**Tethered underwater inspection vehicle (ROV), 300 m**

**Who needs it and why**
- Inspectors of dams, piers, hulls and pipelines want close pictures without sending a diver.
- About 20 a year, each ordered by one customer, often with that customer's own instrument.

**What it must do**
- Work in sea water to 300 m.
- Make 2 knots ahead, turn on the spot, and move sideways and vertically.
- Aim a close-up colour camera through at least 120° sideways and 100° up and down, at 25°/s or more. Its light must follow, and the aim must hold without power.
- Give the pilot a second, fixed view, with heading and depth.
- Carry 8 kg of customer equipment.
- Float level, between neutral and 1 kgf light.

**Limits**
- At most 950 mm long, 700 mm wide and 550 mm high.
- At most 85 kg in air.
- Storage from 0 to 55 °C.

**What it connects to**
- Surface cabinet: 400 V DC, 2,500 W.
- Tether: 19.5 mm diameter, carrying power, serial data and video. It may not bend tighter than ten diameters.
- Tether pull: 300 kgf (2,940 N), from dead astern to straight up.
- Crane: shackle with a 16 mm pin. The lifting point bears 2,940 N, upright and 30° fore or aft.

**Handling and service**
- A 12 mm finger must not reach a propeller from above, where the crew hook on.
- The electronics come out with hand tools, without taking the vehicle apart.
- The vehicle survives being set down nose first on a ship's deck.

**Cost**
- Aim: €30,000 to build one vehicle.
- No tooling that needs more than one year's sales to pay for itself.

---

**1. Three loads set the structure**

At 300 m the sea presses with 1,025 × 9.81 × 300 = 3.0 MPa. Crane and tether can each pull 2,940 N, over three times the weight of an 85 kg vehicle. Drag at 2 knots (1.03 m/s), with a drag coefficient of 1, is ½ × 1,025 × 1.03² × frontal area. A front of 700 × 550 would need 209 N. One of 600 × 484 needs 158 N, so I hold the front to that size.

**2. Plastic plates below, foam above**

The frame is four polypropylene plates, 20 mm thick: two sides, deck and floor. A welded metal frame is stiffer, but it costs buoyancy, needs corrosion protection and takes welding hours. Polypropylene is slightly lighter than water, and a router cuts it without tooling, which suits the cost aim. Its threads would creep, so M8 screws pull on steel barrel nuts, and dowels locate the plates.

The float is routed PVC foam of 250 kg/m³ with a glass and epoxy skin. Cast syntactic foam at about 500 kg/m³ lifts 0.53 kg per litre against 0.78, and needs a mould. Hollows under the float trim its lift. With the foam high and steel ballast low, the vehicle rights itself.

**3. Four thrusters fit the power supply; five do not**

Each motor draws 1.1 A at 400 V, or 440 W. Five would take 2,200 W, and with 300 W of lamps nothing is left for electronics. Four serve: two surge, one sway, one heave. Opposed surge thrust turns the vehicle with up to 98 N × 0.35 m = 34 N m.

A three-bladed propeller of 146 mm runs in a 150 mm duct. I estimate 98 N at 1,650 rpm and 1.3 N m; the motor is rated at 1.6 N m, so no reducer is needed. The surge propellers are of opposite hand, so their torques cancel. They sit high and aft in slots of the deck, where their reversed jets pass over the electronics pod. The price is less thrust astern, because part of each reversed jet runs into the float's hollow.

**4. The motors are filled with oil**

A dry motor would put 3 MPa across a running shaft seal. Oil behind a rolling diaphragm follows the sea instead. A spring of about 20 N on 12.6 cm² holds the oil 0.16 bar above it, so any leak goes outward. The piston moves 7 mm each way, or 8.8 ml. Warming 125 ml from 20 to 55 °C adds 125 × 0.00075 × 35 = 3.3 ml.

**5. One pod, drawn out through the side**

Boards, converters and thruster drives share an aluminium tube of 160 mm outside and 8 mm wall, lying across the stern. The stress at its bore is 2 × 3.0 × 80² / (80² − 72²) = 32 MPa. Several small housings would add caps, seals and connectors between them.

Every socket is on the starboard cap, and the tray is screwed to that cap. A scoop in the side window lets both slide out together. The perforated cap is the harder case: 1.24 × 3.0 × (72.5/17)² = 68 MPa for a plain plate, and 68 × 31 / 16.5 = 128 MPa averaged over the metal between the tether and depth ports. 6061-T6 yields at about 276 MPa. Greased rails carry the tray's heat to the wall, and a fan stirs the air.

**6. The camera head turns outside, with its lamps**

A camera tilting behind a fixed dome needs no shaft seals, but its lamps would not follow. I hang a pan and tilt head from the deck, with the zoom camera and two lamps on it. Two more lamps and the navigation camera are fixed.

Panned about 60° to starboard, the camera stands √(167² + 90²) = 190 mm ahead of the pan axis. A bumper 159 mm ahead would clear the straight head, but leave the panned camera 31 mm proud in a nose-first landing. So the bumper and the upper front corners of the side frames reach 205 mm ahead. The corners' polypropylene lifts about what the added tube weighs in water, so the ballast stays as it is. The headlamps are drawn dipped 14°, which puts the lower edge of their beams on the bumper; they turn on their pivots, and must be set flatter to shine over it. The price is some view: at the camera's height the port frame's front web stands 20 to 150 mm ahead of the pan axis, and hides what the level camera would see from about 37° to 59° to port.

Pan and tilt each have a drive of the same design: a 27:1 gearmotor and a 28:1 worm. The worm's lead angle is atan(1/12) = 4.8°, so it holds without a brake.
- **Load:** 3.8 kg, with its weight taken as 30 mm off the tilt axis, needs 1.1 N m. Seal drag at depth comes on top. The drive is rated at 3 N m.
- **Motor:** 3 N m at 30°/s is 1.6 W, or about 4 W into a worm of 40% efficiency. The motor takes 8 W.
- **Protection:** a tolerance ring slips at 9 N m if the head is struck.
- **Bearings:** the sea pushes the 14 mm pan shaft inward with 3.02 × 154 = 465 N, which a 6902 bearing takes.

**7. Hook and tether pull on steel, never on plugs**

Two splayed posts carry a 16 mm thick bridge with an 18 mm eye, aft of the heave duct. With the pull 30° off upright, bending at the eye is 29 + 73 = 102 MPa, before some twist; 316 yields at 205 MPa. The deck is softer. Each post lifts 1,470 N. At the inner edge of the thruster slot, 153 mm from the side screws, some 260 mm of plate carries it, which gives 13 MPa in polypropylene that yields near 30. At 30° one foot of each post takes more; that sum is still to be done.

The tether ends in a bent 8 mm anchor. A pull square to its face gives about 132 MPa beside the 27 mm bore. From astern or straight up it also levers on the termination, and this bending must be calculated before release. Two M8 stays tie it to the floor; if they took the whole pull they would see 40 MPa. The float's notch flares at 200 mm, just over ten tether diameters.

**8. Leads that move stay in two free loops**

The head's leads are gripped by a cleat on the column and a grommet in the deck, with slack for tilt below the cleat and for pan above it. Clips hold the long runs away from propellers. Each device away from the pod has its own moulded lead; lamps share plugs in pairs.

**9. Ballast makes room for the payload**

About 8 kg of steel lies on and under the floor. Taking it off frees that mass for equipment on four M8 holes, 340 × 60 mm apart. The stern bar shifts in 20 mm steps to take out a list.

**Making, at 20 a year**
- Plates and float: routed, so open profiles with corners a cutter can reach.
- Pod, motor housings, drives, camera cans and lamps: turned, then drilled or milled.
- Thruster mounts, straps, posts and anchor: laser cut and bent from 316.
- Propellers, ducts, guard and cleat: printed in PA12, which allows twisted blades without a mould.
- The other saddles and the head's arms: milled acetal.
- Bought: motors, worm wheels, bearings, seals, connectors, cameras, converters, thruster drives and tether termination.

**Assembly**
1. Build and pressure test thrusters, drives, cameras and lamps on the bench.
2. Fit bumper, ballast, sway thruster, pod tube, tie rods and stays to the floor.
3. Screw on the side frames, then the headlamps.
4. Dress the deck with the other thrusters, lift posts, anchor and head; lower it on.
5. Slide in the electronics from starboard and plug in the leads.
6. Lower the float, screw it on from below, bolt on the lift bridge, and trim in water.

For service, unplug the leads, take out six screws, and push the cap out with three jacking screws.

**Check against the brief**
- **300 m:** the pod's stresses leave margin. Whether the foam resists crushing and creep at 3.0 MPa isn't shown, and must be worked out; to be pressure tested.
- **Size:** met, 900 × 600 × 484 mm over bumper and float; the panned camera stays within that length.
- **Mass:** specified at 65 kg, but adding up the parts gives an estimated 77 kg. The 65 must be corrected; the 77 is 8 under the limit, but only an estimate; to be weighed.
- **Level, 0 to 1 kgf light:** estimated 0.5 kgf, less what the squeezed foam loses at depth, which needs a figure; to be trimmed and tested.
- **2 knots:** not shown by 196 N against 158 N, without tether drag or the thrust lost under way. Both must be added to the sum; to be tested.
- **Turning, sideways and vertical motion:** provided; to be tested in water.
- **Camera aim:** range of movement met, 140° and 120°, but the port frame hides the level view from about 37° to 59° to port; there the pilot must turn the vehicle. This stays open: the web must move out of view, or the buyer be asked to accept the gap. The 30°/s at depth, and the hold without power under vibration, are to be tested.
- **Fixed view, heading and depth:** met by navigation camera, compass and depth sensor.
- **Payload:** mass met, 8 kg in exchange for the ballast; each one needs trimming. The floor stands 25 mm off the ground, so equipment under it needs an open skid, which isn't in the model yet.
- **2,500 W:** not shown at full load; about 2,150 W in steady running, of which 390 W is not for the motors. Four motors at their 1.7 A peak would ask 2,720 W, so each drive is set to draw no more than 1.3 A from the supply: 4 × 1.3 × 400 + 390 = 2,470 W. The 30 W left allow the tether only 0.8 Ω, so its resistance must be found and the drives' limit lowered to suit.
- **Lift and tether pull:** to be proof loaded, watching the deck.
- **Tether bend:** met at the flare, 200 against 195 mm; missed in the bend restrictor, which must turn 45° either way: that takes 153 mm, and its taper has 140. A longer one must be chosen; to be tested.
- **Fingers from above:** met at the heave duct. The guard over its mouth has 11 mm gaps. Beside the lifting eye the float is open, and a hand pushed down there might curl under the duct, so three rings printed with the duct close its underside to gaps of less than 10 mm. The other ducts have no guard.
- **Storage:** met for the thruster oil; electronics to be tested.
- **Electronics access:** layout allows it; to be tried with hand tools.
- **Nose-first landing:** carried at rest, shock not shown; to be tested. The panned camera stays 205 − 190 = 15 mm behind the bumper and the frame corners. The bumper's two legs bend most as the stern settles, when half of the 77 kg bears square on them, 176 mm from the floor's edge: 189 × 176 / 296 = 112 MPa in each, and 316 yields at 205. A shock of 1.8 times would reach that, so the landing must be calculated and the tube's wall chosen to suit.
- **Cost:** not costed; the parts must be priced before release. Tooling is met, as no made part needs a mould. Routed plates, printed ducts and the shared head drive serve the cost aim.

design.py (build123d, millimetres) builds the pieces and their assembly, and ends with product, the parts list, where each made piece names the folder of its shop programs. Its other words: bodies: what moves as one, the first standing still; joins: how the copies of a body hold; joints: a tree, each at 0 in the pose drawn; couples: gears, screws, belts and cables; cables: drawn only; order: each copy with the way it comes from, and how far; show: about six seconds of the product at work; yearly: how many are made in a year; spec: the ratings, loads, sizes and flows of such a product; drives: what moves each axis; tools: tool points with their payload; balances: it walks, flies, swims or balances. Part 1 of 5:

FILE: design.py
"""Inspection ROV for 300 m: foam float on a polypropylene frame, four ducted thrusters, electronics pod, pan and tilt camera head."""

import math
from functools import cache
from typing import NamedTuple

from build123d import *

# x runs to port, y aft, z up from the skids.

PORT, STARBOARD, AFT, AHEAD, UP, DOWN = (Vector(v) for v in ((1, 0, 0), (-1, 0, 0), (0, 1, 0), (0, -1, 0), (0, 0, 1), (0, 0, -1)))
SIDES = (1, -1)
ON_BASE, FROM_TOP = (Align.CENTER, Align.CENTER, Align.MIN), (Align.CENTER, Align.CENTER, Align.MAX)


def at(origin, z_dir=UP, x_dir=None):
    """A place whose z axis points along z_dir."""
    return Plane(origin=origin, x_dir=x_dir, z_dir=z_dir).location


def radial(d, z, angles):
    """Places round a diameter, facing outward."""
    return [Rot(0, 0, a) * at((d / 2, 0, z), PORT, DOWN) for a in angles]


def circle_of(d, z, angles, facing=UP):
    """Places on a pitch circle."""
    return [Rot(0, 0, a) * at((d / 2, 0, z), facing) for a in angles]


class Holes(NamedTuple):
    """Holes that enter at places, against their z axes. A tapped one has its thread to depth."""
    places: list
    d: float
    depth: float
    tap: bool = False
    through: bool = False
    sink: float = 0
    ream: bool = False


class Clamp(NamedTuple):
    """A strap over a round housing on the z axis, drawn down toward -y onto a saddle."""
    d: float
    width: float
    t: float
    screw: int
    leg: float = 3

    bend = property(lambda c: c.t + 0.5)
    drop = property(lambda c: c.leg + c.bend + c.t)
    seat = property(lambda c: c.drop + CLAMP_GAP)
    span = property(lambda c: c.d / 2 + c.t + c.bend + c.screw + 2.5)
    half = property(lambda c: c.span + c.screw + 2)
    heads = property(lambda c: [at((s * c.span, c.t - c.drop, 0), AFT) for s in SIDES])
    mouths = property(lambda c: [at((s * c.span, -c.seat, 0), AFT) for s in SIDES])


class Strip(NamedTuple):
    """A strip bent across its width. Its underside runs toward +x through (x, y) corners; a third figure is that bend's inside radius."""
    t: float
    width: float
    corners: list


# ---- Standards
UNF_7_16, UNF_1_2, UNF_5_8, G_1_4 = 11.11, 12.7, 15.88, 13.16  # 7/16-20, 1/2-20 and 5/8-18 UNF connector ports, G1/4 sensor port
PITCH = {3: 0.5, 4: 0.7, 5: 0.8, 6: 1, 8: 1.25, UNF_7_16: 1.27, UNF_1_2: 1.27, UNF_5_8: 1.411, G_1_4: 1.337}
CLEAR = {3: 3.4, 4: 4.5, 5: 5.5, 6: 6.6, 8: 9}
CAP_HEAD = {3: (5.5, 2.5), 4: (7, 3), 5: (8.5, 4), 6: (10, 5), 8: (13, 6)}  # ISO 4762: head, key
NUT = {6: (10, 5.2), 8: (13, 6.8)}  # ISO 4032: across flats, height
B6001, B6000, B6902, B698, B626 = (12, 28, 8), (10, 26, 8), (15, 28, 7), (8, 19, 6), (6, 19, 6)  # bore, outside, width
SHIM_T = 0.5  # DIN 988 rings behind the outer races, picked to leave each shaft 0.05 to 0.1 of end play
CORD, GLAND_DEPTH, GLAND_WIDTH = 2, 1.6, 2.7  # O-rings, squeezed 20%
SPIGOT_PLAY, GLUE_PLAY = 0.05, 0.04  # on diameter
MOUTH_STEP, MOUTH_PLAY, MOUTH_RAMP, MOUTH_PAST = 1.5, 0.1, 2, 3  # a bore is this much wider until past its radial screws, so that the O-ring clears their holes
SEAT_PLAY, JOURNAL_GRIP, RUBBER_GRIP = 0.02, 0.01, 0.035  # on diameter: a bearing in its housing and on its shaft, the rubber cups of a face seal
TAIL_JOURNAL, NOSE_JOURNAL, OUTPUT_JOURNAL = (b[0] + JOURNAL_GRIP for b in (B6001, B6000, B6902))
WASHER = {6: (12, 6.4, 1.6), 8: (16, 8.4, 1.6), 14: (28, 15, 2.5)}  # ISO 7089: outside, bore, thickness
WIDE_WASHER = {6: (18, 6.4, 1.6), 8: (24, 8.4, 2)}  # ISO 7093: outside, bore, thickness; an M6 at 2 N m presses 7.5 MPa through it into the polypropylene
SMALL_WASHER, BOND_WASHER = (15, 8.4, 1.6), (7, 4.3, 0.5)  # DIN 433 M8; serrated M4, which bites into bare metal and carries the earth
CLAMP_GAP = 0.5  # left under a strap's ears, so that its screws squeeze the housing
THREE = (0, 120, 240)
SPOT_FACE_D = 20
CONNECTOR_THREAD, ELBOW_HEIGHT, ELBOW_REACH, PLUG_LENGTH, TETHER_PLUG_LENGTH, LOCK_NUT_T = 10, 13, 36, 44, 54, 5
CONNECTOR_FLATS = {UNF_7_16: 16, UNF_1_2: 17, UNF_5_8: 22, G_1_4: 19}

# ---- Frame
PLATE = 20
HALF_WIDTH, BOW, STERN = 300, -485, 415  # bow and bumper stand 15 ahead of the panned camera
INNER = HALF_WIDTH - PLATE
FLOOR_Z, DECK_Z = 25, 282
FLOOR_TOP, DECK_TOP = FLOOR_Z + PLATE, DECK_Z + PLATE
POST_KNEE_Z, FOOT_Y, FOOT_Z = 208, -315, 60
SILL_Z, LINTEL_Z, WEB_RAKE, WINDOW_R, EDGE_R = 54, 234, 31, 10, 2
FORE_WINDOW, AFT_WINDOW = (-345, -220), (-124, 368)  # along their upper edges
SCREW_PITCH, DECK_SCREW_PITCH, FRAME_SINK, FRAME_SINK_D = 152, 140, 10, 16
FLOOR_SCREWS_Y = [-284, *(-226 + k * SCREW_PITCH for k in range(5))]
DECK_SCREWS_Y = [-320 + k * DECK_SCREW_PITCH for k in range(6)]
BARREL_D, BARREL_IN, FRAME_HOLE_DEPTH = 14, 20, 31  # a barrel nut takes each frame screw, so far in from the plate's edge
BARREL_DEPTH = (PLATE + BARREL_D) / 2
FRAME_DOWEL, DOWEL_SEAT_D, DOWEL_SOCKET_D, FRAME_DOWELS_Y = (6, 20), 5.9, 6.2, (-130, 310)  # two at each joint of the plates, tight in the edge
INSERT_D, INSERT_LENGTH, INSERT_PILOT_D = 10, 14, 9  # self-tapping, for a headlamp's pivot and in the feet of the acetal saddles
DECK_BOW, DECK_CORNER_R, DECK_RECESS_X, DECK_RECESS, DECK_NOTCH = -410, 20, 118, 8, 34  # the notch carries the float's arch down through the deck
SURGE_SLOT = [(38, 105, 30), (38, 185, 15), (77, 215, 20), (77, 305, 15), (87, 326, 15), (82.5, STERN)]  # clears motor, jet and duct: half width, y, corner radius
DECK_WINDOW = (180, -270, 140, 200)  # on each side, to flood and drain the float: x, y, width, length
POD_WINDOW, HEAD_WINDOW, WAY_R = (-254, 98, 46, 60), (0, -162, 70, 28), 8  # cable ways: x, y, width, length
LEAD_D, HEAD_LEADS_X = 6, {"side lamp": -18, "tilt": -6, "low lamp": 6, "camera": 18}
GROMMET_T, GROMMET_SLIT, GROMMET_SQUEEZE = 8, 2, 0.4
LEAD_GRIP = 0.5  # on diameter: the cleat squeezes each jacket
TAIL_D, TAIL_WAY_D, BUNDLE_D = 12, 24, 20  # the tether's tail, and the hole that passes its plug; the leads over the deck, together
CLIP_WALL, CLIP_WIDTH, CLIP_TAB, CLIP_SCREW, CLIP_PILOT_D = 1.5, 12, 3, (4.2, 16), 3.2  # P-clips on tapping screws
SWAY_LEAD_Y, SURGE_LEAD_Y, LAMP_LEADS, BUNDLE_X, TAIL_Y = 60, 72, (-195, -228), -232, 346  # where the clipped leads run
FLOOR_BOW, FLOOR_EAR_X, FLOOR_EAR = -280, 222, 20
FLOOR_WINDOW, FLOOR_WINDOW_R = (175, -212, -64), 15  # half width, y from, y to
JET_WINDOW = (80, 30)  # carries it aft under the heave thruster: half width, y to
ROD_X, ROD_Y, ROD_LENGTH, ROD_SINK, ROD_SINK_D = 270, 402, 285, 10, 16
BUMPER_D, BUMPER_WALL, BUMPER_R, BUMPER_X = 18, 1.5, 36, 269
BUMPER_END_Y, BUMPER_KICK_Y, BUMPER_BOW, BUMPER_KICK = -170, -312, -476, 6
BUMPER_Z, BUMPER_BOLTS_Y = FLOOR_Z - BUMPER_D / 2, (-190, -255)
CORE_D, CORE_LENGTH, CORE_HEAD = 14.7, 110, 3  # solid ends in the bumper

# ---- Float
FLOAT_X, FLOAT_BOW, FLOAT_STERN, FLOAT_TOP, FLOAT_EDGE_R = 296, -410, 413, 484, 20
FLOAT_NOSE, FLOAT_TAIL = (400, 40, 700), (434, 26, 300)  # top of the upright face, shoulder radius, crown radius
EAVE_Z, RIDGE_X, RIDGE_R = 452, 176, 150  # the top slopes down to each side
ARCH_R, ARCH_Z, ARCH_EDGE_R = 48, 342, 8
HOLLOW_X, HOLLOW_BOW, HOLLOW_STERN, HOLLOW_DEPTH = 275, -355, 360, 98
VAULT_INSET, VAULT_BOW, VAULT_STERN, VAULT_DEPTH = 20, -160, 110, 140
BOW_LOBE, PILLAR, PILLAR_Y = (215, -85), (128, 56), 120  # foam round the sleeves: the inner corner at the fore pair; width, length and place at the aft pair
TUNNEL_R, WELL_D, DECK_WELL_D, LIFT_SLOT, SHACKLE_ROOM = 92, 180, 160, (278, 26), 110
WELL_FLOOR = DECK_TOP + VAULT_DEPTH - 2
FAIRLEAD_X, FAIRLEAD_BOW, FAIRLEAD_KNEE, FAIRLEAD_R = 45, 240, 355, 200  # the notch in the stern flares at ten diameters of the tether
SLEEVE_D, SLEEVE_LENGTH = 30, 70
SLEEVES_XY = [(s * x, y) for x, y in ((245, -120), (38, PILLAR_Y)) for s in SIDES]

# ---- Ballast
DISC_D, DISC_T, DISC_XY, DISC_GROOVE_Z = 160, 20, (80, -248), (5.5, 7)
DOME_D, DOME_H, DOMES_XY = 56, 34, [(246, -98), (-205, -108)]
PUCK_D, PUCK_H, PUCK_XY = 50, 28, (-218, -172)
BAR_W, BAR_T, BAR_LENGTH, TRIM_PITCH = 60, 20, 185, 20
BAR_SCREW_PITCH = 6 * TRIM_PITCH
BARS_XY = SIDE_BAR_XY, STERN_BAR_XY = [(-180, 85), (20, 380)]  # placed so that the vehicle floats level
TRIM_HOLES_XY = [*((SIDE_BAR_XY[0] + s * BAR_SCREW_PITCH / 2, SIDE_BAR_XY[1]) for s in SIDES),
                 *((STERN_BAR_XY[0] + k * TRIM_PITCH, STERN_BAR_XY[1]) for k in range(-9, 10))]  # the stern bar is shifted along this row to take out a list
PAYLOAD_Y, PAYLOAD_PITCH = -10, (340, 60)  # four M8 holes round the middle of the ballast, for an open payload skid that takes its place

# ---- Thruster, along z toward the propeller from the tail end of its tube
TUBE_D, TUBE_BORE, TUBE_LENGTH, TUBE_STEP_D = 68, 60, 120, 57
TUBE_SPIGOT, TUBE_SCREW_IN, TUBE_GLAND_IN = 18, 6, 13.8
WAIST_D, WAIST_Z, WAIST_PLAY = 66, -62, 0.4  # the saddle sits in it and takes the thrust
STATOR_Z, STACK, END_TURNS, STATOR_BORE, ROTOR_D, ROTOR_SEAT_D = -84, 50, 7, 36, 34, 14
NOSE_BEARING_Z = TUBE_SPIGOT - TUBE_LENGTH - B6000[2]
CONE_LENGTH, CONE_TIP_D, SEAL_ROOM_D, SEAL_Z, SEAL_SEAT = 40, 34, 23, 22, (21, 6)
NOSE_Z, OIL_ROOM_D, OIL_ROOM_Z, NOSE_PORT_Z, NOSE_FLAT_D, NOSE_WIRE_X = -150, 44, -124, -136, 64, -20
MOTOR_PLUG_D, MOTOR_PLUG_LENGTH, MOTOR_PLUG_Z = 10, 18, -117  # joins the stator's tails to the nose before that is closed
NOSE_EARTH_Y, NOSE_ANGLES = 16, (30, 150, 270)  # where the lead's earth core ends; the screws stand clear of it and of the connector
DOME_LENGTH, DOME_PCD, DOME_ANGLES, DOME_GRIP, DOME_NOTCH = 40, 59, (90, 210, 330), 5, 8
DIAPHRAGM_D, DIAPHRAGM_T, DIAPHRAGM_ROOM, DIAPHRAGM_WALL, DIAPHRAGM_FOLD = 52, 1.5, 1.25, 1, 8  # its rim is 1.5 thick; the fold hangs so far under it at mid-stroke
SPRING_D, SPRING_WIRE, SPRING_FITTED, SPRING_FREE, SPRING_COILS = 24, 1.6, 26, 50, 6  # holds the oil 0.16 bar over the sea at mid-stroke, 0.11 and 0.21 at the stops
PISTON_D, PISTON_LENGTH, PISTON_Z, PISTON_SPIGOT = 36, 12, NOSE_Z + 2, (20, 3)  # drawn at mid-stroke, as it is filled
STROKE = 7  # each way, 8.8 ml; filled at 20 C, the 125 ml of oil shrink 2.6 ml at -5 C and 30 bar, and grow 4.2 ml at 65 C
STEM_D, STEM_PLAY, STEM_END, STEM_MARK, E_CLIP = 8, 1, 3, 0.5, (12, 6, 0.7)  # the stem shows the oil's level; DIN 6799: outside, groove, thickness
PISTON_SKIRT_Z, DOME_TIP_Z = PISTON_Z - PISTON_LENGTH, NOSE_Z - DOME_LENGTH
SPRING_SEAT_Z, STEM_CLIP_Z = PISTON_SKIRT_Z - SPRING_FITTED, DOME_TIP_Z - STROKE
HUB_Z, HUB_LENGTH, HUB_SEAT_D, PIN_Z, SHAFT_END_Z, SHAFT_THREAD_Z = 42, 26, 10, 45, 81, 67
THRUST_WASHER, NOSE_SHIM = (16, 10.1, 1), (25.8, 19, SHIM_T)  # DIN 988: outside, bore, thickness
HUB_SHOULDER_Z = HUB_Z - THRUST_WASHER[2]
PROPELLER_D, PROPELLER_PITCH, BLADE_Z, BLADE_EDGE = 146, 120, 55, 1.2
BLADE = [(9, 22, 6), (25, 34, 5), (42, 46, 4), (60, 56, 3), (75, 60, 2.4)]  # radius, chord, thickness
DUCT_BORE, DUCT_D, DUCT_WALL, DUCT_Z, DUCT_LENGTH, DUCT_RING_D, STRUT_T = 150, 168, 3.5, 14, 80, 76, 5
GUARD_H, GUARD_VANE, GUARD_GAP, GUARD_SPOKE, GUARD_SPOKES = 10, 1.2, 11, 2, 6  # over the heave duct: no finger, shackle or strop passes its rings
GUARD_PCD, GUARD_ANGLES, GUARD_LUG, GUARD_BOSS, GUARD_SCREW, GUARD_PILOT_D = 165, (90, 210, 330), 3, (8, 14), (2.9, 13), 2.2
GUARD_UNDER, GUARD_UNDER_ANGLES = (96, 117, 138), range(30, 360, 60)  # rings under the heave duct, and their spokes, which stand clear of the duct's screws

# ---- Thruster mounts: a saddle and a strap of strip, edge-on to the jet, bolted through the plates at four points
MOUNT_W, MOUNT_T, MOUNT_STRAP_T, MOUNT_BEND_R, MOUNT_FLANK = 40, 3, 2, 4, 16  # the bow ends so many degrees short of the ears
MOUNT_SPAN, MOUNT_EDGE, MOUNT_PITCH = 49, 10, 20  # the strap's screws from the axis; any screw from the strip's end; a foot's two screws apart
SURGE_FOOT_X, SWAY_LEG_X, SWAY_FOOT_X, HEAVE_FOOT_X, HEAVE_FOOT_Y = 89, 66, 80, 104, 24
HEAVE_TAB_Z = MOUNT_W / 2 + MOUNT_BEND_R + MOUNT_T
SURGE_X, SURGE_Y, SURGE_Z = 175, 319, DECK_Z - MOUNT_T - CLAMP_GAP
SWAY_X, SWAY_Y, SWAY_Z = 184, 42, 134  # its jet passes the aft windows
HEAVE_Y, HEAVE_Z = -50, DECK_Z - HEAVE_TAB_Z - WAIST_Z  # ahead of the sway thruster and of the lift eye
SADDLE_T, LIGHT_SADDLE_T = 25, 16  # the acetal saddles of pod, pan drive, lamps and camera

# ---- Lift fitting: two splayed posts on the deck, and a bridge with the eye, aft of the heave thruster
LIFT_Y = 45
POST_T, POST_BEND_R, POST_W, POST_X, POST_H, POST_SPLAY, POST_TOP, POST_FOOT, POST_BOLT_PITCH = 8, 12, 44, 110, 134, 28, 44, 38, 22
POST_SLOT = 84, 20  # lightens each leg where it hardly bends
POST_SPREAD = POST_TOP / 2 + (POST_H - POST_T) * math.tan(math.radians(POST_SPLAY))  # from the middle to the heel of a foot, on the upper face
POST_BOLT_Y = POST_SPREAD + 23
LIFT_T, LIFT_END, LIFT_CROWN, LIFT_CROWN_X, LIFT_EYE_D, LIFT_EYE_Z = 16, 20, 44, 22, 18, 22

# ---- Tether anchor: a bent strip on the deck, from the heel of its face. The tether leaves midway between astern and upright
ANCHOR_Y, ANCHOR_T, ANCHOR_W, ANCHOR_BEND_R, ANCHOR_H, ANCHOR_RAKE, ANCHOR_LEG = 294, 8, 68, 12, 56, 45, 60  # its face and its fore leg rise at these angles
ANCHOR_FOOT, ANCHOR_EDGE, ANCHOR_BOLT_PITCH, ANCHOR_BORE, ANCHOR_BORE_UP = 40, 14, 44, 27, 36
ANCHOR_RIDGE = ANCHOR_H / math.tan(math.radians(ANCHOR_RAKE))
ANCHOR_SPREAD = ANCHOR_RIDGE + ANCHOR_H / math.tan(math.radians(ANCHOR_LEG))
STAY_LENGTH, STAY_TOP = 310, DECK_TOP + 20  # two rods tie its aft foot to the floor
TERMINATION_THREAD, TERMINATION_PITCH, TERMINATION_FLATS, TERMINATION_NUT, RESTRICTOR_LENGTH, TETHER_D = 26, 1.5, 36, 10, 180, 19.5  # the nut goes on over the tail's plug
TERMINATION_SHANK = ANCHOR_T + TERMINATION_NUT + 3

# ---- Pod, along z toward the connectors from the starboard end of its tube
POD_D, POD_WALL, POD_LENGTH, POD_X, POD_Y, POD_Z = 160, 8, 410, -160, 210, 126
POD_SEAT_D, POD_SPIGOT, POD_FLANGE, POD_RECESS_D, POD_RECESS_Z = 145, 24, 15, 128, -2
POD_CORD, POD_GLAND_DEPTH, POD_GLAND_WIDTH, POD_GLANDS_Z = 3.53, 2.8, 4.2, (-8, -17)
POD_PCD, POD_ANGLES = 152.5, range(0, 360, 60)
JACK_ANGLES, POD_DOWEL, POD_DOWEL_ANGLE, POD_DOWEL_DEPTH = (30, 150, 270), (3, 10), 90, 6  # three M4 x 40 screws push a cap out; a dowel lets the tray in one way up only
POD_SEAT, POD_RAMP = POD_SPIGOT + 2, 2  # from the seal's seat the bore narrows at 14 degrees
POD_CLAMP, CRADLES_X, CRADLE_SINK = Clamp(POD_D, 22, 1.5, 6, leg=40), (-100, 170), 7
PORT_PITCH, PORT_ROWS = 31, (21, 49)  # staggered, with room for a finger between any three
POD_SOCKETS = {name: ((k - (len(row) - 1) / 2) * PORT_PITCH, y)
               for y, row in ((PORT_ROWS[1], ("navigation", "pan", "headlamps")), (PORT_ROWS[0], ("compass", "camera", "tilt", "head lamps")),
                              (-PORT_ROWS[0], ("starboard surge", "port surge", "heave", "sway")), (-PORT_ROWS[1], ("payload", "tether", "depth"))) for k, name in enumerate(row)}
SOCKET_KINDS = {"Thruster socket": ("port surge", "sway", "heave", "starboard surge"), "Pod connector": ("pan", "tilt"), "Camera socket": ("camera", "navigation"),
                "Lamp socket": ("headlamps", "head lamps"), "Sensor socket": ("compass", "payload")}  # no plug fits a socket of another kind
TETHER_PORT, DEPTH_PORT, VENT_PORT, VENT_WAY_D = POD_SOCKETS["tether"], POD_SOCKETS["depth"], (-55, 2), 5
CAP_EARTHS = [(k * PORT_PITCH, -31) for k in (0, 1, -1)]  # inside the cap: the tether's earth core, and those of two thrusters on each side
ANODE, ANODE_SCREW_X = (90, 18, 12), 15
TRAY_T, TRAY_W, TRAY_Y, TRAY_LIP_Y, TRAY_END_Z, TRAY_SCREW = 3, 122, -14, 14, -374, (39, 4)
TAB_W, FAN_PLATE_T, FAN_PLATE_H, FAN_PLATE_PLAY, FAN_PLATE_LEAD = 17, 10, 92, 1, 2
RAIL_X, RAIL_H, RAIL_Z, RAIL_LENGTH, RAIL_PLAY = 53, 16, -165, 260, 0.15  # greased, the rails pass the tray's heat to the wall
RAIL_R = POD_D / 2 - POD_WALL - RAIL_PLAY
RAIL_SCREW_X, RAIL_SCREWS_Z = 57, range(-120, 121, 48)
FAN_SIDE, FAN_T, FAN_BORE, FAN_PITCH = 80, 15, 76, 71.5
HATCH_R = POD_D / 2 + 2  # the scoop in the starboard sill, through which the tray draws out
BOARD_W, BOARD_L, BOARD_T, BOARD_INSET, STANDOFF = 100, 104, 1.6, 5, 10
BOARDS_Z = (-102, -208, -314)  # power, dimmer, control
BOARD_HOLES = [(s * (BOARD_W / 2 - BOARD_INSET), e * (BOARD_L / 2 - BOARD_INSET)) for s in SIDES for e in SIDES]
TRAY_WAY, POWER_WAY_X, SIGNAL_WAY_X = (-30, 24), 17, -17  # z and diameter of two cable ways, one for the 400 V
EARTH_STUD = (-42, -24)  # for the strap from the cap: x, z
POWER_IN, POWER_OUTS = (0, -42), [(s * 41, y) for y in (-14, 8, 30) for s in SIDES]  # terminals: two converters, four drives
DIMMER_IN, DIMMER_LINK, DIMMER_LAMPS = (-40, 0), (0, 46), [(x, -42) for x in (-27, -9, 9, 27)]
CONTROL_PLUGS = {"supply": (-28, -45), "dimmer": (-8, -45), "pan": (10, -45), "tilt": (29, -45), "tether": (-19, 46), "depth": (-44, -20), "compass": (-44, -3), "payload": (-44, 12),
                 "drives": (44, -10), "video": (44, 22), "fan": (26, 46), "leak probe": (12, 46)}
PROBE, PROBE_Y = (16, 5, 3), -60.5  # low on the connector cap, where water gathers
CONVERTER, SERVO, VIDEO = (56, 117, 13), (46, 62, 18), (46, 62, 12)  # width, length, height
MODULE_X, MODULE_LUG, MODULE_LUG_T = 30, 9, 3
CONVERTERS_XZ = [(s * MODULE_X, -105) for s in SIDES]
SERVOS_XZ = [(s * MODULE_X, z) for z in (-200, -265) for s in SIDES]
VIDEO_XZ = [(0, -332)]

# ---- Pan and tilt drive: x along the output shaft, z along the housing toward its cap
HEAD_Y, TILT_Z, PAN_DRIVE_Z, PAN_RANGE, TILT_RANGE = -280, 166, 354, 70, 60
HOUSING_D, HOUSING_END, HOUSING_END_R = 76, -58, 28
HOUSING_TOP, MOTOR_ROOM_D, MOTOR_FLOOR, CROSS_BORE_D = 102, 66, 30, 38
HOUSING_PORT_Z, HOUSING_FLAT_D, HOUSING_PORT_DEPTH = 21, 73, 21
MOTOR_WIRE = (0, -18, 9)  # x, y, diameter
DRIVE_ANODE, DRIVE_ANODE_Z = (20, 8), -26  # a zinc button on the back of each housing
BOSS_D, BOSS_SPOT_D, BOSS_SEAT, BOSS_END, BLIND_BOSS_END = 54, 56, 26, 68, 38
BOSS_SPIGOT, BOSS_GLAND_X, BOSS_PCD, BOSS_ANGLES, BOSS_GRIP = 10, 20.5, 45, (90, 210, 330), 8
BEARING_X, BLIND_BEARING_X, BOSS_THROAT_D, OUTPUT_SHIM = 40, 23, 22, (27.8, 20, SHIM_T)
SHAFT_SEAL, OUTER_SEAL, SEAL_WASHER = (14, 24, 7), (14, 28, 7), WASHER[14]  # a washer on a shoulder backs the outer seal against the sea
SEAL_WALL, SEAL_WALL_BORE = 2.5, 14.5  # and this wall the inner one
SEAL_WASHER_X = BOSS_END - OUTER_SEAL[2] - SEAL_WASHER[2]
SHAFT_SEAL_X = SEAL_WASHER_X - SHAFT_SEAL[2]
SHAFT_END_D, SHAFT_END_PLAY, SHAFT_RAMP = 13, 0.04, 1.5  # the shaft steps down from bearing to seals to end, so that nothing is pushed over the seals' track
JOURNAL_END = BEARING_X + B6902[2]
STOP_D, STOP_DEPTH, STOP_ANGLES, CAP_STOP_ANGLES = 5, 10, (18, 162), (160, 200)  # dowels end pan and tilt some 5 degrees past their ranges
PAN_STOP_LENGTH, TILT_STOP_LENGTH = 14, 20
CAP_SPIGOT, CAP_FLANGE, CAP_HUB_D, CAP_HUB, CAP_SOCKET, CAP_PIN_Z, CAP_BOLT_SEAT, CAP_SCREW_IN, CAP_GLAND_IN = 16, 13, 30, 17, 22, 6, 19, 5.5, 12.5
CAP_ANGLES = (30, 150, 270)
MODULE, WHEEL_TEETH, WORM_D, PRESSURE_ANGLE, BACKLASH, WORM_TIP = 1, 28, 12, 20, 0.1, 0.75
WORM_Y, WORM_LEAD, WORM_HALF = (MODULE * WHEEL_TEETH + WORM_D) / 2, math.pi * MODULE, 9
WORM_FOOT, WORM_COLLAR, WORM_SET_Z, FOOT_SHIM, NECK_SHIM = -12, (12, 17, 23), 20, (18, 12, SHIM_T), (18.8, 13, SHIM_T)
FOOT_BEARING_Z, NECK_BEARING_Z = WORM_FOOT - B626[2], MOTOR_FLOOR - SHIM_T - B698[2]
WORM_JOURNAL_GRIP = 0.006  # k5, for bearings so small
WHEEL_FACE, WHEEL_D, WHEEL_HUB_D, WHEEL_HUB_END, WHEEL_SEAT_D = 9, 31, 23, 14, 17
COLLAR_D, COLLAR_X, CIRCLIP, CIRCLIP_GROOVE = 20, -8, (21, 16.2, 1), 1.1  # the wheel lies between a collar and a DIN 471 circlip
SLIP_GROOVE_D, SLIP_WIDTH, SLIP_GRIP = 15.5, 10, 0.04  # a tolerance ring drives the shaft, and slips at 9 N m before the teeth yield
WHEEL_JOURNAL = WHEEL_SEAT_D - 0.02
MOTOR_PLATE_T, GEARMOTOR_D, GEARMOTOR_LENGTH, GEARMOTOR_PILOT_D, GEARMOTOR_SHAFT = 5, 25, 46, 11, (4, 17)
GEARMOTOR_SCREW_X, PLATE_SCREWS = 9.5, [(14, 9), (-14, 9)]
MAGNET_D, MAGNET_T = 24, 5  # on the shaft, against the collar; with four poles, its field dies away before the compass
SENSOR_XY, SENSOR_D, SENSOR_TIP_Z, SENSOR_EAR, SENSOR_EAR_T, SENSOR_PLUG_H = (COLLAR_X - MAGNET_T / 2, -7), 8, 13, 9, 2, 10  # reads the magnet from the motor room
CLEAT_Y, CLEAT_Z, CLEAT_T, CLEAT_WALL, CLEAT_SLIT = HOUSING_FLAT_D / 2 + ELBOW_HEIGHT, 74, 10, 4, 4.5  # grips the head's leads on the column's back
CLEAT_LEADS_X = {name: x - HEAD_LEADS_X["tilt"] for name, x in HEAD_LEADS_X.items()}
TILT_SHAFT_END, ARM_BOLT_X = 86, 78
PAN_SHAFT_END = PAN_DRIVE_Z - TILT_Z - HOUSING_TOP - CAP_HUB + CAP_SOCKET
PAN_CLAMP, PAN_CLAMP_X = Clamp(HOUSING_D, 22, 1.5, 6), -62

# ---- Cameras and lamps, along z toward the scene from the front of the can
CAN_D, CAN_BORE, CAN_THROAT_D, CAN_THROAT, CAMERA_LENGTH, NAV_LENGTH = 60, 52, 44, 15, 160, 56
CAMERA_BEZEL, CAMERA_PORT, PORT_PLAY = (64, 47), (52, 10), 0.2  # outside and opening; diameter and thickness; on diameter
CAN_SPIGOT, CAN_FLANGE, CAN_SCREW_IN, CAN_GLAND_IN, CAN_ANGLES, MODULE_SCREW_X = 16, 7, 5.5, 12.5, (90, 210, 330), 15
BEZEL_LIP, BEZEL_SKIRT, BEZEL_THREAD, BEZEL_RELIEF, BEZEL_PITCH = 3, 10, 8, 2.5, 1
GASKET_T, PORT_GASKET, GLASS_GASKET = 2, (51, 44), (42, 36)  # DIN 7603 fibre rings, on which the sea presses the windows
GLASS_PLAY, CUSHION, CUSHION_ROOM = 0.4, (45, 38, 2), 1.6  # a lamp's glass is bought to 0.2 either way: play on its diameter, and a rubber ring under the bezel
BRACKET_T, BRACKET_W, BRACKET_Y, BRACKET_LIP_Y, BRACKET_LENGTH, BRACKET_WAY_D, ZOOM_SCREWS_Z = 1.5, 40, -13, 8, 100, 8, (40, 85)
ZOOM_SIDE, ZOOM_Z, ZOOM_LENGTH = 30, 24, 84
LAMP_D, LAMP_THREAD_D, LAMP_LENGTH, LAMP_TAIL_D, LAMP_BEZEL, LAMP_GLASS = 54, 50, 74, 28, (54, 38), (42, 10)
GLASS_SEAT_Z = -CUSHION_ROOM - LAMP_GLASS[1] - GASKET_T
FIN_Z, FIN_PITCH, FIN_GAP, FIN_ROOT_D, FINS = -30, 6, 3, 46, 5
BULB_ROOM_D, BULB_ROOM, HOLDER_H, HOLDER_SCREW_X = 36, 56, 8, 12  # takes an MR11 bulb on a GZ4 holder
LAMP_JOINT_Z, BASE_FLANGE, BASE_GLAND_Z, BASE_PCD, BASE_ANGLES = -66, 4, -60.5, 45, THREE  # the base draws out with holder and bulb
WIRE_POCKET, CUT_OUT, CUT_OUT_Y = (28, 14, 8), (8, 4), 9.8  # under the holder, with a thermal switch on its floor
CAMERA_CLAMP, LAMP_CLAMP = Clamp(CAN_D, 12, 1.5, 4, leg=2), Clamp(LAMP_D, 12, 1.5, 4, leg=2)
ARM_T, ARM_X, ARM_HUB = 25, 70, 14
CAMERA_XY, CAMERA_AHEAD = (135, -6), 87  # from the middle of the tilt axis: to port, up
SIDE_LAMP_XY, SIDE_LAMP_AHEAD = (-122, 11), 46
LOW_LAMP_XY, LOW_LAMP_AHEAD, LOW_LAMP_CLAMP_Z, LOW_LAMP_LUG = (86, -60), 26, 6, 30
HEADLAMP_AT, HEADLAMP_DIP, HEADLAMP_CLAMP_Z, HEADLAMP_FOOT, HEADLAMP_GRIP = (230, -332, 88), 14, -21, 30, 13
NAV_AT, NAV_DIP, NAV_CLAMP_Z, NAV_SCREW_X = (0, -403, 338), 12, -32, 26
COMPASS_D, COMPASS_LENGTH, COMPASS_XY, COMPASS_SCREW_X = 50, 112, (-174, -95), 17

# ---- Where the units stand
THRUSTERS = [at((SURGE_X, SURGE_Y, SURGE_Z), AFT, DOWN), at((SWAY_X, SWAY_Y, SWAY_Z), PORT, DOWN),
             at((0, HEAVE_Y, HEAVE_Z), UP, STARBOARD), at((-SURGE_X, SURGE_Y, SURGE_Z), AFT, DOWN)]
THRUSTER_CLAMPS = [t * Pos(0, 0, WAIST_Z) * Rot(0, 0, a) for t, a in zip(THRUSTERS, (-90, 90, 0, -90))]  # y toward the strap
THRUSTER_SADDLES = [clamp * Rot(0, 0, 180) for clamp in THRUSTER_CLAMPS]
POD = at((POD_X, POD_Y, POD_Z), STARBOARD, AHEAD)
POD_ENDS = [Location(), at((0, 0, -POD_LENGTH), DOWN, STARBOARD)]
CRADLES = [at((x, POD_Y, POD_Z), PORT, AFT) for x in CRADLES_X]
BOARDS = [at((0, TRAY_Y + STANDOFF, z), AFT, PORT) for z in BOARDS_Z]
PAN_DRIVE, TILT_DRIVE = DRIVES = [at((0, HEAD_Y, PAN_DRIVE_Z), STARBOARD, DOWN), at((0, HEAD_Y, TILT_Z), UP, STARBOARD)]
OUTPUT, BACK_OUTPUT, WORM_AXIS = at((0, 0, 0), PORT, AFT), at((0, 0, 0), STARBOARD, AHEAD), Pos(0, WORM_Y, 0)
BOSSES = [PAN_DRIVE * OUTPUT, TILT_DRIVE * OUTPUT, TILT_DRIVE * BACK_OUTPUT]
BLIND_BOSS = PAN_DRIVE * BACK_OUTPUT
PAN_CLAMP_AT = at((PAN_CLAMP_X, HEAD_Y, PAN_DRIVE_Z), PORT, AFT)
HEAD = at((0, HEAD_Y, TILT_Z), AHEAD, PORT)
NAV = at(NAV_AT, AHEAD, PORT) * Rot(NAV_DIP, 0, 0)
CAMERAS = [HEAD * Pos(*CAMERA_XY, CAMERA_AHEAD), NAV]
CAN_ENDS = [c * at((0, 0, -length), DOWN, STARBOARD) for c, length in zip(CAMERAS, (CAMERA_LENGTH, NAV_LENGTH))]
CAMERA_SEAT, SIDE_LAMP_SEAT = Pos(*CAMERA_XY) * Rot(0, 0, -90), Pos(*SIDE_LAMP_XY) * Rot(0, 0, 90)
LOW_LAMP_SEAT = Pos(*LOW_LAMP_XY, LOW_LAMP_CLAMP_Z) * Rot(0, 0, 180)
CAMERA_CLAMPS = [HEAD * CAMERA_SEAT, NAV * Pos(0, 0, NAV_CLAMP_Z)]
HEADLAMPS = [at((s * HEADLAMP_AT[0], *HEADLAMP_AT[1:]), AHEAD, PORT) * Rot(HEADLAMP_DIP, 0, 0) for s in SIDES]
LAMPS = [*HEADLAMPS, HEAD * Pos(*SIDE_LAMP_XY, SIDE_LAMP_AHEAD), HEAD * Pos(*LOW_LAMP_XY, LOW_LAMP_AHEAD)]
LAMP_CLAMPS = [*(p * Pos(0, 0, HEADLAMP_CLAMP_Z) * Rot(0, 0, 90 * s) for p, s in zip(HEADLAMPS, SIDES)), HEAD * SIDE_LAMP_SEAT, HEAD * LOW_LAMP_SEAT]
POSTS = [Pos(s * POST_X, LIFT_Y, DECK_TOP) for s in SIDES]
LIFT = Pos(0, LIFT_Y, DECK_TOP + POST_H)
ANCHOR_AT = at((0, ANCHOR_Y, DECK_TOP), PORT, AFT)
ANCHOR_FACE = Rot(0, 0, -ANCHOR_RAKE) * at((-ANCHOR_BORE_UP, ANCHOR_T, 0), AFT, UP)
TERMINATION = ANCHOR_AT * ANCHOR_FACE
TAIL_KNEE = (TERMINATION * Pos(0, 0, -TERMINATION_SHANK - 18)).position  # where the tail turns down through the deck
BARS = [Pos(x, y, FLOOR_Z - BAR_T) for x, y in BARS_XY]
NOSE_PORT, NOSE_FILLER = radial(NOSE_FLAT_D, NOSE_PORT_Z, (0, 180))
HOUSING_PORT = at((0, -HOUSING_FLAT_D / 2, HOUSING_PORT_Z), AHEAD, PORT)
DRIVE_ANODE_AT = at((0, -HOUSING_FLAT_D / 2, DRIVE_ANODE_Z), AHEAD, PORT)
ELBOWS = [*(t * NOSE_PORT for t in THRUSTERS),  # each is turned to suit its lead, then locked by its nut
          PAN_DRIVE * HOUSING_PORT * Rot(0, 0, -90), TILT_DRIVE * HOUSING_PORT * Rot(0, 0, 90),
          CAN_ENDS[0] * Pos(0, 0, CAN_FLANGE) * Rot(0, 0, 90), CAN_ENDS[1] * Pos(0, 0, CAN_FLANGE) * Rot(0, 0, 45),
          *(p * at((0, 0, -LAMP_LENGTH), DOWN, way) for p, way in zip(LAMPS[2:], (AHEAD, AFT)))]
HEADLAMP_PLUGS = [p * at((0, 0, -LAMP_LENGTH), DOWN) for p in HEADLAMPS]
LEAD_CLIPS = [*(at((x, SWAY_LEAD_Y, FLOOR_TOP), UP, AFT) for x in (-70, -180)),  # z away from the plate, x toward the screw
              *(at((s * 70, SURGE_LEAD_Y, DECK_Z), DOWN, AFT) for s in SIDES),
              *(at((s * 70, LAMP_LEADS[0], DECK_TOP), UP, AHEAD) for s in SIDES), at((LAMP_LEADS[1], 0, DECK_Z), DOWN, PORT)]
TAIL_CLIPS = [at((x, TAIL_Y, FLOOR_TOP), UP, AFT) for x in (-60, -135, -210)]
BUNDLE_CLIPS = [*(at((BUNDLE_X, y, DECK_TOP), UP, PORT) for y in (-25, 5)), Pos(-88, -112, DECK_TOP) * Rot(0, 0, 245)]  # the last keeps the head's leads from the heave duct


# ---- Hole patterns
def flat(places, z, facing=UP):
    """The same places in plan, on the level z."""
    return [at((p.position.X, p.position.Y, z), facing) for p in places]


def level(spots, z, facing=UP):
    return [at((x, y, z), facing) for x, y in spots]


def foot_holes(x, height):
    """For two M6 inserts in the foot of a saddle that holds its housing's axis at height."""
    return Holes([at((s * x, -height, 0), AHEAD) for s in SIDES], INSERT_PILOT_D, INSERT_LENGTH + 3)


def mount_holes(spots, t=MOUNT_T, facing=AFT):
    """M6 holes through a thruster's strap or saddle, at each spot and at its mirror image."""
    return Holes([at((s * x, y, z), facing) for s in SIDES for x, y, z in spots], CLEAR[6], t, through=True)


def under_tray(spots, size):
    """Modules hang under the tray, their length along the pod: their places, and the places of their two screws."""
    places = [at((x, TRAY_Y, z), AHEAD, PORT) for x, z in spots]
    return places, [p * Pos(0, e * (size[1] - MODULE_LUG) / 2) for p in places for e in SIDES]


def clip_ear(d):
    """From the middle of a P-clip to its screw."""
    return d / 2 + CLIP_WALL + 6


def step_d(bore):
    """A spigot's diameter under its radial screws."""
    return bore + MOUTH_STEP - MOUTH_PLAY


FLOOR_SCREWS = [at((s * INNER, y, FLOOR_Z + PLATE / 2), PORT * s) for s in SIDES for y in FLOOR_SCREWS_Y]
DECK_SCREWS = level([(s * (HALF_WIDTH - PLATE / 2), y) for s in SIDES for y in DECK_SCREWS_Y], DECK_Z)
FLOOR_NUTS = [at((s * (INNER - BARREL_IN), y, FLOOR_Z + PLATE / 2), PORT * s, UP) for s in SIDES for y in FLOOR_SCREWS_Y]
DECK_NUTS = [at((s * (HALF_WIDTH - PLATE / 2), y, DECK_Z - BARREL_IN), UP, STARBOARD * s) for s in SIDES for y in DECK_SCREWS_Y]
FLOOR_DOWELS = [at((s * INNER, y, FLOOR_Z + PLATE / 2), PORT * s) for s in SIDES for y in FRAME_DOWELS_Y]
DECK_DOWELS = level([(s * (HALF_WIDTH - PLATE / 2), y) for s in SIDES for y in FRAME_DOWELS_Y], DECK_Z)
CLIP_SCREWS = [clip * Pos(clip_ear(d), 0) for clips, d in ((LEAD_CLIPS, LEAD_D), (TAIL_CLIPS, TAIL_D), (BUNDLE_CLIPS, BUNDLE_D)) for clip in clips]
FLOOR_CLIP_HOLES, DECK_CLIP_HOLES = (Holes([p for p in CLIP_SCREWS if (p.position.Z < DECK_Z - 1) == low], CLIP_PILOT_D, CLIP_SCREW[1]) for low in (True, False))
POST_FOOT_HOLES = Holes(level([(s * POST_BOLT_PITCH / 2, e * POST_BOLT_Y) for s in SIDES for e in SIDES], POST_T), CLEAR[8], POST_T, through=True)
POST_TOP_HOLES = Holes(level([(s * POST_BOLT_PITCH / 2, 0) for s in SIDES], POST_H), CLEAR[8], POST_T, through=True)
LIFT_HOLES = Holes(level([(s * POST_X + e * POST_BOLT_PITCH / 2, 0) for s in SIDES for e in SIDES], LIFT_END), CLEAR[8], LIFT_END, through=True)
ANCHOR_HOLES = Holes([at((x, ANCHOR_T, s * ANCHOR_BOLT_PITCH / 2), AFT) for x in (ANCHOR_EDGE - ANCHOR_SPREAD - ANCHOR_FOOT, ANCHOR_FOOT - ANCHOR_EDGE) for s in SIDES], CLEAR[8], ANCHOR_T, through=True)
ANCHOR_BORE_HOLE = Holes([ANCHOR_FACE], ANCHOR_BORE, ANCHOR_T, through=True)
ANCHOR_BOLTS, STAYS = ([ANCHOR_AT * p for p in pair] for pair in (ANCHOR_HOLES.places[:2], ANCHOR_HOLES.places[2:]))
PAYLOAD_HOLES_XY = [(s * PAYLOAD_PITCH[0] / 2, PAYLOAD_Y + e * PAYLOAD_PITCH[1] / 2) for s in SIDES for e in SIDES]
RODS_XY = [(s * ROD_X, ROD_Y) for s in SIDES]
BUMPER_BOLTS_XY = [(s * BUMPER_X, y) for s in SIDES for y in BUMPER_BOLTS_Y]
BUMPER_HOLES = Holes(level(BUMPER_BOLTS_XY, FLOOR_Z), CLEAR[6], 3 * BUMPER_WALL, through=True)
CORE_HOLES = Holes([p for y in BUMPER_BOLTS_Y for p in radial(CORE_D, BUMPER_END_Y - y, [0])], 6, CORE_D, tap=True, through=True)
WEIGHTS_XY = [DISC_XY, *DOMES_XY, PUCK_XY]
COMPASS_SCREWS_XY = [(COMPASS_XY[0] + s * COMPASS_SCREW_X, COMPASS_XY[1]) for s in SIDES]
SIDE_SCREWS = level([(y, FLOOR_Z + PLATE / 2) for y in FLOOR_SCREWS_Y], PLATE)
SIDE_HOLES = [Holes(SIDE_SCREWS, FRAME_SINK_D, FRAME_SINK), Holes(SIDE_SCREWS, CLEAR[8], PLATE, through=True)]
SIDE_EDGE_HOLES = [Holes([at((y, DECK_Z, PLATE / 2), AFT) for y in ys], d, depth) for ys, d, depth in ((DECK_SCREWS_Y, CLEAR[8], FRAME_HOLE_DEPTH), (FRAME_DOWELS_Y, DOWEL_SEAT_D, FRAME_DOWEL[1] / 2))]
SIDE_INNER_HOLES = [Holes(level([(y, DECK_Z - BARREL_IN) for y in DECK_SCREWS_Y], 0, DOWN), BARREL_D + 0.2, BARREL_DEPTH),
                    Holes(level([(y, FLOOR_Z + PLATE / 2) for y in FRAME_DOWELS_Y], 0, DOWN), DOWEL_SOCKET_D, FRAME_DOWEL[1] / 2 + 1),
                    Holes(level([(LAMP_CLAMPS[0].position.Y, LAMP_CLAMPS[0].position.Z)], 0, DOWN), INSERT_PILOT_D, INSERT_LENGTH + 2)]
FLOOR_EDGE_HOLES = [Holes(FLOOR_SCREWS, CLEAR[8], FRAME_HOLE_DEPTH), Holes(FLOOR_DOWELS, DOWEL_SEAT_D, FRAME_DOWEL[1] / 2)]
BAR_HOLES = Holes(level([(s * BAR_SCREW_PITCH / 2, 0) for s in SIDES], BAR_T), 8, BAR_T, tap=True, through=True)
STRAP_EAR_HOLES, SADDLE_EAR_HOLES = (mount_holes([(MOUNT_SPAN, CLAMP_GAP + t, 0)], t) for t in (MOUNT_STRAP_T, MOUNT_T))
SURGE_FOOT_HOLES = mount_holes([(SURGE_FOOT_X, DECK_Z - SURGE_Z, s * MOUNT_PITCH / 2) for s in SIDES])
SWAY_FOOT_HOLES = mount_holes([(SWAY_FOOT_X, SWAY_Z - FLOOR_TOP, s * MOUNT_PITCH / 2) for s in SIDES])
HEAVE_FOOT_HOLES = mount_holes([(HEAVE_FOOT_X + s * MOUNT_PITCH / 2, HEAVE_FOOT_Y, HEAVE_TAB_Z) for s in SIDES], facing=UP)
THRUSTER_FEET = [[saddle * p for p in holes.places] for saddle, holes in zip(THRUSTER_SADDLES, (SURGE_FOOT_HOLES, SWAY_FOOT_HOLES, HEAVE_FOOT_HOLES, SURGE_FOOT_HOLES))]
SURGE_FEET, SWAY_FEET, HEAVE_FEET = THRUSTER_FEET[0] + THRUSTER_FEET[3], THRUSTER_FEET[1], THRUSTER_FEET[2]
CRADLE_FOOT_HOLES = foot_holes(66, POD_Z - FLOOR_TOP + CRADLE_SINK)
DRIVE_FOOT_HOLES = foot_holes(30, PAN_DRIVE_Z - DECK_TOP)
CRADLE_FEET, DRIVE_FEET = [c * p for c in CRADLES for p in CRADLE_FOOT_HOLES.places], [PAN_CLAMP_AT * p for p in DRIVE_FOOT_HOLES.places]
NAV_SCREWS = level([(s * NAV_SCREW_X, CAMERA_CLAMPS[1].position.Y + 8) for s in SIDES], DECK_TOP, DOWN)
NAV_FOOT_HOLES = Holes([CAMERA_CLAMPS[1].inverse() * p for p in NAV_SCREWS], 5, 12, tap=True)
LAMP_SADDLE_REACH = INNER - HEADLAMP_AT[0]
LAMP_SADDLE_HOLES = [Holes([at((0, -LAMP_D / 2 + 1, 0), AFT)], WASHER[6][0] + 0.5, LAMP_SADDLE_REACH - HEADLAMP_GRIP - LAMP_D / 2 + 1),
                     Holes([at((0, HEADLAMP_GRIP - LAMP_SADDLE_REACH, 0), AFT)], CLEAR[6], HEADLAMP_GRIP, through=True)]
FLOOR_HOLES = [Holes(level(WEIGHTS_XY + TRIM_HOLES_XY + PAYLOAD_HOLES_XY, FLOOR_TOP) + flat(STAYS, FLOOR_TOP), CLEAR[8], PLATE, through=True),
               Holes(flat(SWAY_FEET + CRADLE_FEET, FLOOR_TOP) + level(BUMPER_BOLTS_XY + RODS_XY, FLOOR_TOP), CLEAR[6], PLATE, through=True),
               Holes(flat(FLOOR_NUTS, FLOOR_TOP), BARREL_D + 0.2, BARREL_DEPTH)]
DECK_HOLES = [Holes(flat([*DECK_SCREWS, *(post * p for post in POSTS for p in POST_FOOT_HOLES.places), *ANCHOR_BOLTS, *STAYS], DECK_TOP)
                    + level(SLEEVES_XY, DECK_TOP), CLEAR[8], PLATE, through=True),
              Holes(level(RODS_XY, DECK_TOP) + flat(SURGE_FEET + HEAVE_FEET + DRIVE_FEET, DECK_TOP), CLEAR[6], PLATE, through=True),
              Holes(flat(NAV_SCREWS, DECK_TOP) + level(COMPASS_SCREWS_XY, DECK_TOP), CLEAR[5], PLATE, through=True),
              Holes(flat(DECK_DOWELS, DECK_TOP), DOWEL_SOCKET_D, PLATE, through=True)]

DECK_SINKS = [Holes(flat(DECK_SCREWS, DECK_TOP), FRAME_SINK_D, FRAME_SINK), Holes(level(RODS_XY, DECK_TOP), ROD_SINK_D, ROD_SINK),
              Holes(level([COMPASS_XY], DECK_TOP), 18, PLATE, through=True), Holes(level([(0, TAIL_KNEE.Y)], DECK_TOP), TAIL_WAY_D, PLATE, through=True)]
SLEEVE_SOCKETS = Holes(level(SLEEVES_XY, DECK_TOP, DOWN), SLEEVE_D + 0.4, SLEEVE_LENGTH)
SLEEVE_HOLE = Holes([at((0, 0, 0), DOWN)], 8, 28, tap=True)
WEIGHT_HOLE = Holes([at((0, 0, 0), DOWN)], 8, 12, tap=True)

TAIL_SCREWS, NOSE_SCREWS = radial(TUBE_D, -TUBE_SCREW_IN, THREE), radial(TUBE_D, TUBE_SCREW_IN - TUBE_LENGTH, NOSE_ANGLES)
TUBE_HOLES = Holes(TAIL_SCREWS + NOSE_SCREWS, CLEAR[4], 5, through=True)
CONE_HOLES = Holes(radial(step_d(TUBE_BORE), -TUBE_SCREW_IN, THREE), 4, 10.5, tap=True)
NOSE_EARTH = at((0, NOSE_EARTH_Y, OIL_ROOM_Z), DOWN)
NOSE_HOLES = [Holes([NOSE_EARTH], 4, 8.5, tap=True), Holes(radial(step_d(TUBE_BORE), TUBE_SCREW_IN - TUBE_LENGTH, NOSE_ANGLES), 4, 10, tap=True),
              Holes(circle_of(DOME_PCD, NOSE_Z, DOME_ANGLES, DOWN), 3, 8.5, tap=True)]
MOTOR_PLUG_HOLE = Holes([Pos(NOSE_WIRE_X, 0, TUBE_SPIGOT - TUBE_LENGTH)], MOTOR_PLUG_D, TUBE_SPIGOT - TUBE_LENGTH - OIL_ROOM_Z + 2)
NOSE_PORTS = [Holes([NOSE_PORT], UNF_1_2, 12, tap=True, through=True), Holes([NOSE_FILLER], 6, 12, tap=True, through=True)]
DOME_SCREWS = circle_of(DOME_PCD, NOSE_Z - DOME_GRIP, DOME_ANGLES, DOWN)
GUARD_SEATS = circle_of(GUARD_PCD, DUCT_Z + DUCT_LENGTH, GUARD_ANGLES)
PROPELLER_PIN_HOLE = Holes(radial(HUB_SEAT_D, PIN_Z, [0]), 3, HUB_SEAT_D, through=True, ream=True)

POD_TUBE_HOLES = Holes([e * p for e in POD_ENDS for p in circle_of(POD_PCD, 0, POD_ANGLES)], 4, 12, tap=True)
POD_CAP_HOLES = Holes(circle_of(POD_PCD, POD_FLANGE, POD_ANGLES), CLEAR[4], POD_FLANGE, through=True)
JACK_HOLES = Holes(circle_of(POD_PCD, POD_FLANGE, JACK_ANGLES), 4, POD_FLANGE, tap=True, through=True)
POD_DOWEL_SEAT = Holes(circle_of(POD_PCD, 0, [POD_DOWEL_ANGLE]), POD_DOWEL[0], POD_DOWEL_DEPTH, ream=True)
POD_DOWEL_HOLE = Holes(circle_of(POD_PCD, POD_FLANGE, [POD_DOWEL_ANGLE]), POD_DOWEL[0] + 0.3, POD_FLANGE, through=True)
SOCKETS_XY = {kind: [POD_SOCKETS[name] for name in names] for kind, names in SOCKET_KINDS.items()}
SMALL_PORTS = [xy for kind, spots in SOCKETS_XY.items() if kind != "Thruster socket" for xy in spots]
POD_PORTS = [Holes(level(spots, POD_FLANGE), d, POD_FLANGE - POD_RECESS_Z, tap=True, through=True)
             for spots, d in (([*SMALL_PORTS, VENT_PORT], UNF_7_16), (SOCKETS_XY["Thruster socket"], UNF_1_2), ([TETHER_PORT], UNF_5_8), ([DEPTH_PORT], G_1_4))]
ANODE_HOLES = Holes(level([(s * ANODE_SCREW_X, 0) for s in SIDES], POD_FLANGE), 5, 9.5, tap=True)
TRAY_CAP_HOLES = Holes(level([(s * TRAY_SCREW[0], TRAY_SCREW[1]) for s in SIDES], POD_RECESS_Z, DOWN), 5, 10.5, tap=True)
CAP_EARTH_HOLES = Holes(level(CAP_EARTHS, POD_RECESS_Z, DOWN), 4, 8.5, tap=True)
(CONVERTERS, CONVERTER_SCREWS), (SERVOS, SERVO_SCREWS), (VIDEOS, VIDEO_SCREWS) = under_tray(CONVERTERS_XZ, CONVERTER), under_tray(SERVOS_XZ, SERVO), under_tray(VIDEO_XZ, VIDEO)
BOARD_POSTS = [b * Pos(*h) for b in BOARDS for h in BOARD_HOLES]
TRAY_WAYS = [at((x, TRAY_Y + TRAY_T, TRAY_WAY[0]), AFT) for x in (POWER_WAY_X, SIGNAL_WAY_X)]
RAILS = [Pos(0, 0, RAIL_Z) * Rot(0, a, 0) for a in (0, 180)]
RAIL_HOLES = Holes([at((RAIL_SCREW_X, TRAY_Y + TRAY_T, z), AHEAD) for z in RAIL_SCREWS_Z], 3, 8.5, tap=True)
RAIL_SCREWS = [rail * p * Pos(0, 0, TRAY_T) for rail in RAILS for p in RAIL_HOLES.places]
TAB_SCREWS = level([(s * (TRAY_W - TAB_W) / 2, TRAY_SCREW[1]) for s in SIDES], TRAY_END_Z + TRAY_T)
FAN_SCREWS_XY = [(s * FAN_PITCH / 2, e * FAN_PITCH / 2) for s in SIDES for e in SIDES]
FAN_PLATE_HOLES = [Holes(flat(TAB_SCREWS, 0), 3, FAN_PLATE_T, tap=True, through=True), Holes(level(FAN_SCREWS_XY, 0), 4, FAN_PLATE_T, tap=True, through=True)]
EARTH_SCREW = at((EARTH_STUD[0], TRAY_Y, EARTH_STUD[1]), AHEAD)
TRAY_HOLES = [Holes([*CONVERTER_SCREWS, *SERVO_SCREWS, *VIDEO_SCREWS], 3, TRAY_T, tap=True, through=True), Holes([EARTH_SCREW], 4, TRAY_T, tap=True, through=True),
              Holes(RAIL_SCREWS, CLEAR[3], TRAY_T, through=True, sink=6.8),
              Holes([p * Pos(0, 0, TRAY_T - STANDOFF) for p in BOARD_POSTS], 4.2, TRAY_T, through=True)]

HOUSING_CAP_HOLES = Holes(radial(HOUSING_D, HOUSING_TOP - CAP_SCREW_IN, CAP_ANGLES), CLEAR[4], 6, through=True)
HOUSING_BOSS_HOLES = [Holes([side * p for p in circle_of(BOSS_PCD, BOSS_SEAT, BOSS_ANGLES)], 3, 9.5, tap=True) for side in (OUTPUT, BACK_OUTPUT)]
HOUSING_PLATE_HOLES = Holes(level(PLATE_SCREWS, MOTOR_FLOOR), 3, 6.5, tap=True)
HOUSING_WIRE_HOLES = [Holes(level([MOTOR_WIRE[:2]], MOTOR_FLOOR), MOTOR_WIRE[2], 11), Holes(level([SENSOR_XY], MOTOR_FLOOR), SENSOR_D + 0.5, MOTOR_FLOOR - SENSOR_TIP_Z + 1)]
HOUSING_ANODE_HOLE = Holes([DRIVE_ANODE_AT], 5, 9.5, tap=True)
HOUSING_PORT_HOLE = Holes([HOUSING_PORT], UNF_7_16, HOUSING_PORT_DEPTH - 3 * PITCH[UNF_7_16], tap=True)
DRIVE_CAP_HOLES = Holes(radial(step_d(MOTOR_ROOM_D), -CAP_SCREW_IN, CAP_ANGLES), 4, 9.5, tap=True)
CAP_BOLT_HOLES = [Holes(radial(HOUSING_D, CAP_PIN_Z, [90]), 9, HOUSING_D / 2 - CAP_BOLT_SEAT), Holes(radial(2 * CAP_BOLT_SEAT, CAP_PIN_Z, [90]), 5.1, CAP_BOLT_SEAT - 4)]
CAP_STOP_HOLES = Holes(circle_of(BOSS_PCD, CAP_FLANGE, CAP_STOP_ANGLES), STOP_D, STOP_DEPTH, ream=True)
BOSS_STOP_HOLES = Holes(circle_of(BOSS_PCD, BOSS_END, STOP_ANGLES), STOP_D, STOP_DEPTH, ream=True)
BOSS_SCREWS = circle_of(BOSS_PCD, BOSS_SEAT + BOSS_GRIP, BOSS_ANGLES)
GEARMOTOR_HOLES = Holes(level([(s * GEARMOTOR_SCREW_X, WORM_Y) for s in SIDES], 0, DOWN), CLEAR[3], MOTOR_PLATE_T, through=True, sink=6.8)
MOTOR_PLATE_HOLES = Holes(level(PLATE_SCREWS, MOTOR_PLATE_T), CLEAR[3], MOTOR_PLATE_T, through=True)
SENSOR_SCREW_HOLE = Holes(level([(SENSOR_XY[0] - SENSOR_EAR, SENSOR_XY[1])], MOTOR_PLATE_T), 3, MOTOR_PLATE_T, tap=True, through=True)
WORM_SET_HOLE = Holes(radial(WORM_COLLAR[0], WORM_SET_Z, [90]), 3, WORM_COLLAR[0] / 2, tap=True, through=True)
PAN_PIN_HOLE = Holes(radial(SHAFT_END_D, PAN_DRIVE_Z - TILT_Z - HOUSING_TOP - CAP_PIN_Z, [0]), 5, SHAFT_END_D, tap=True, through=True)
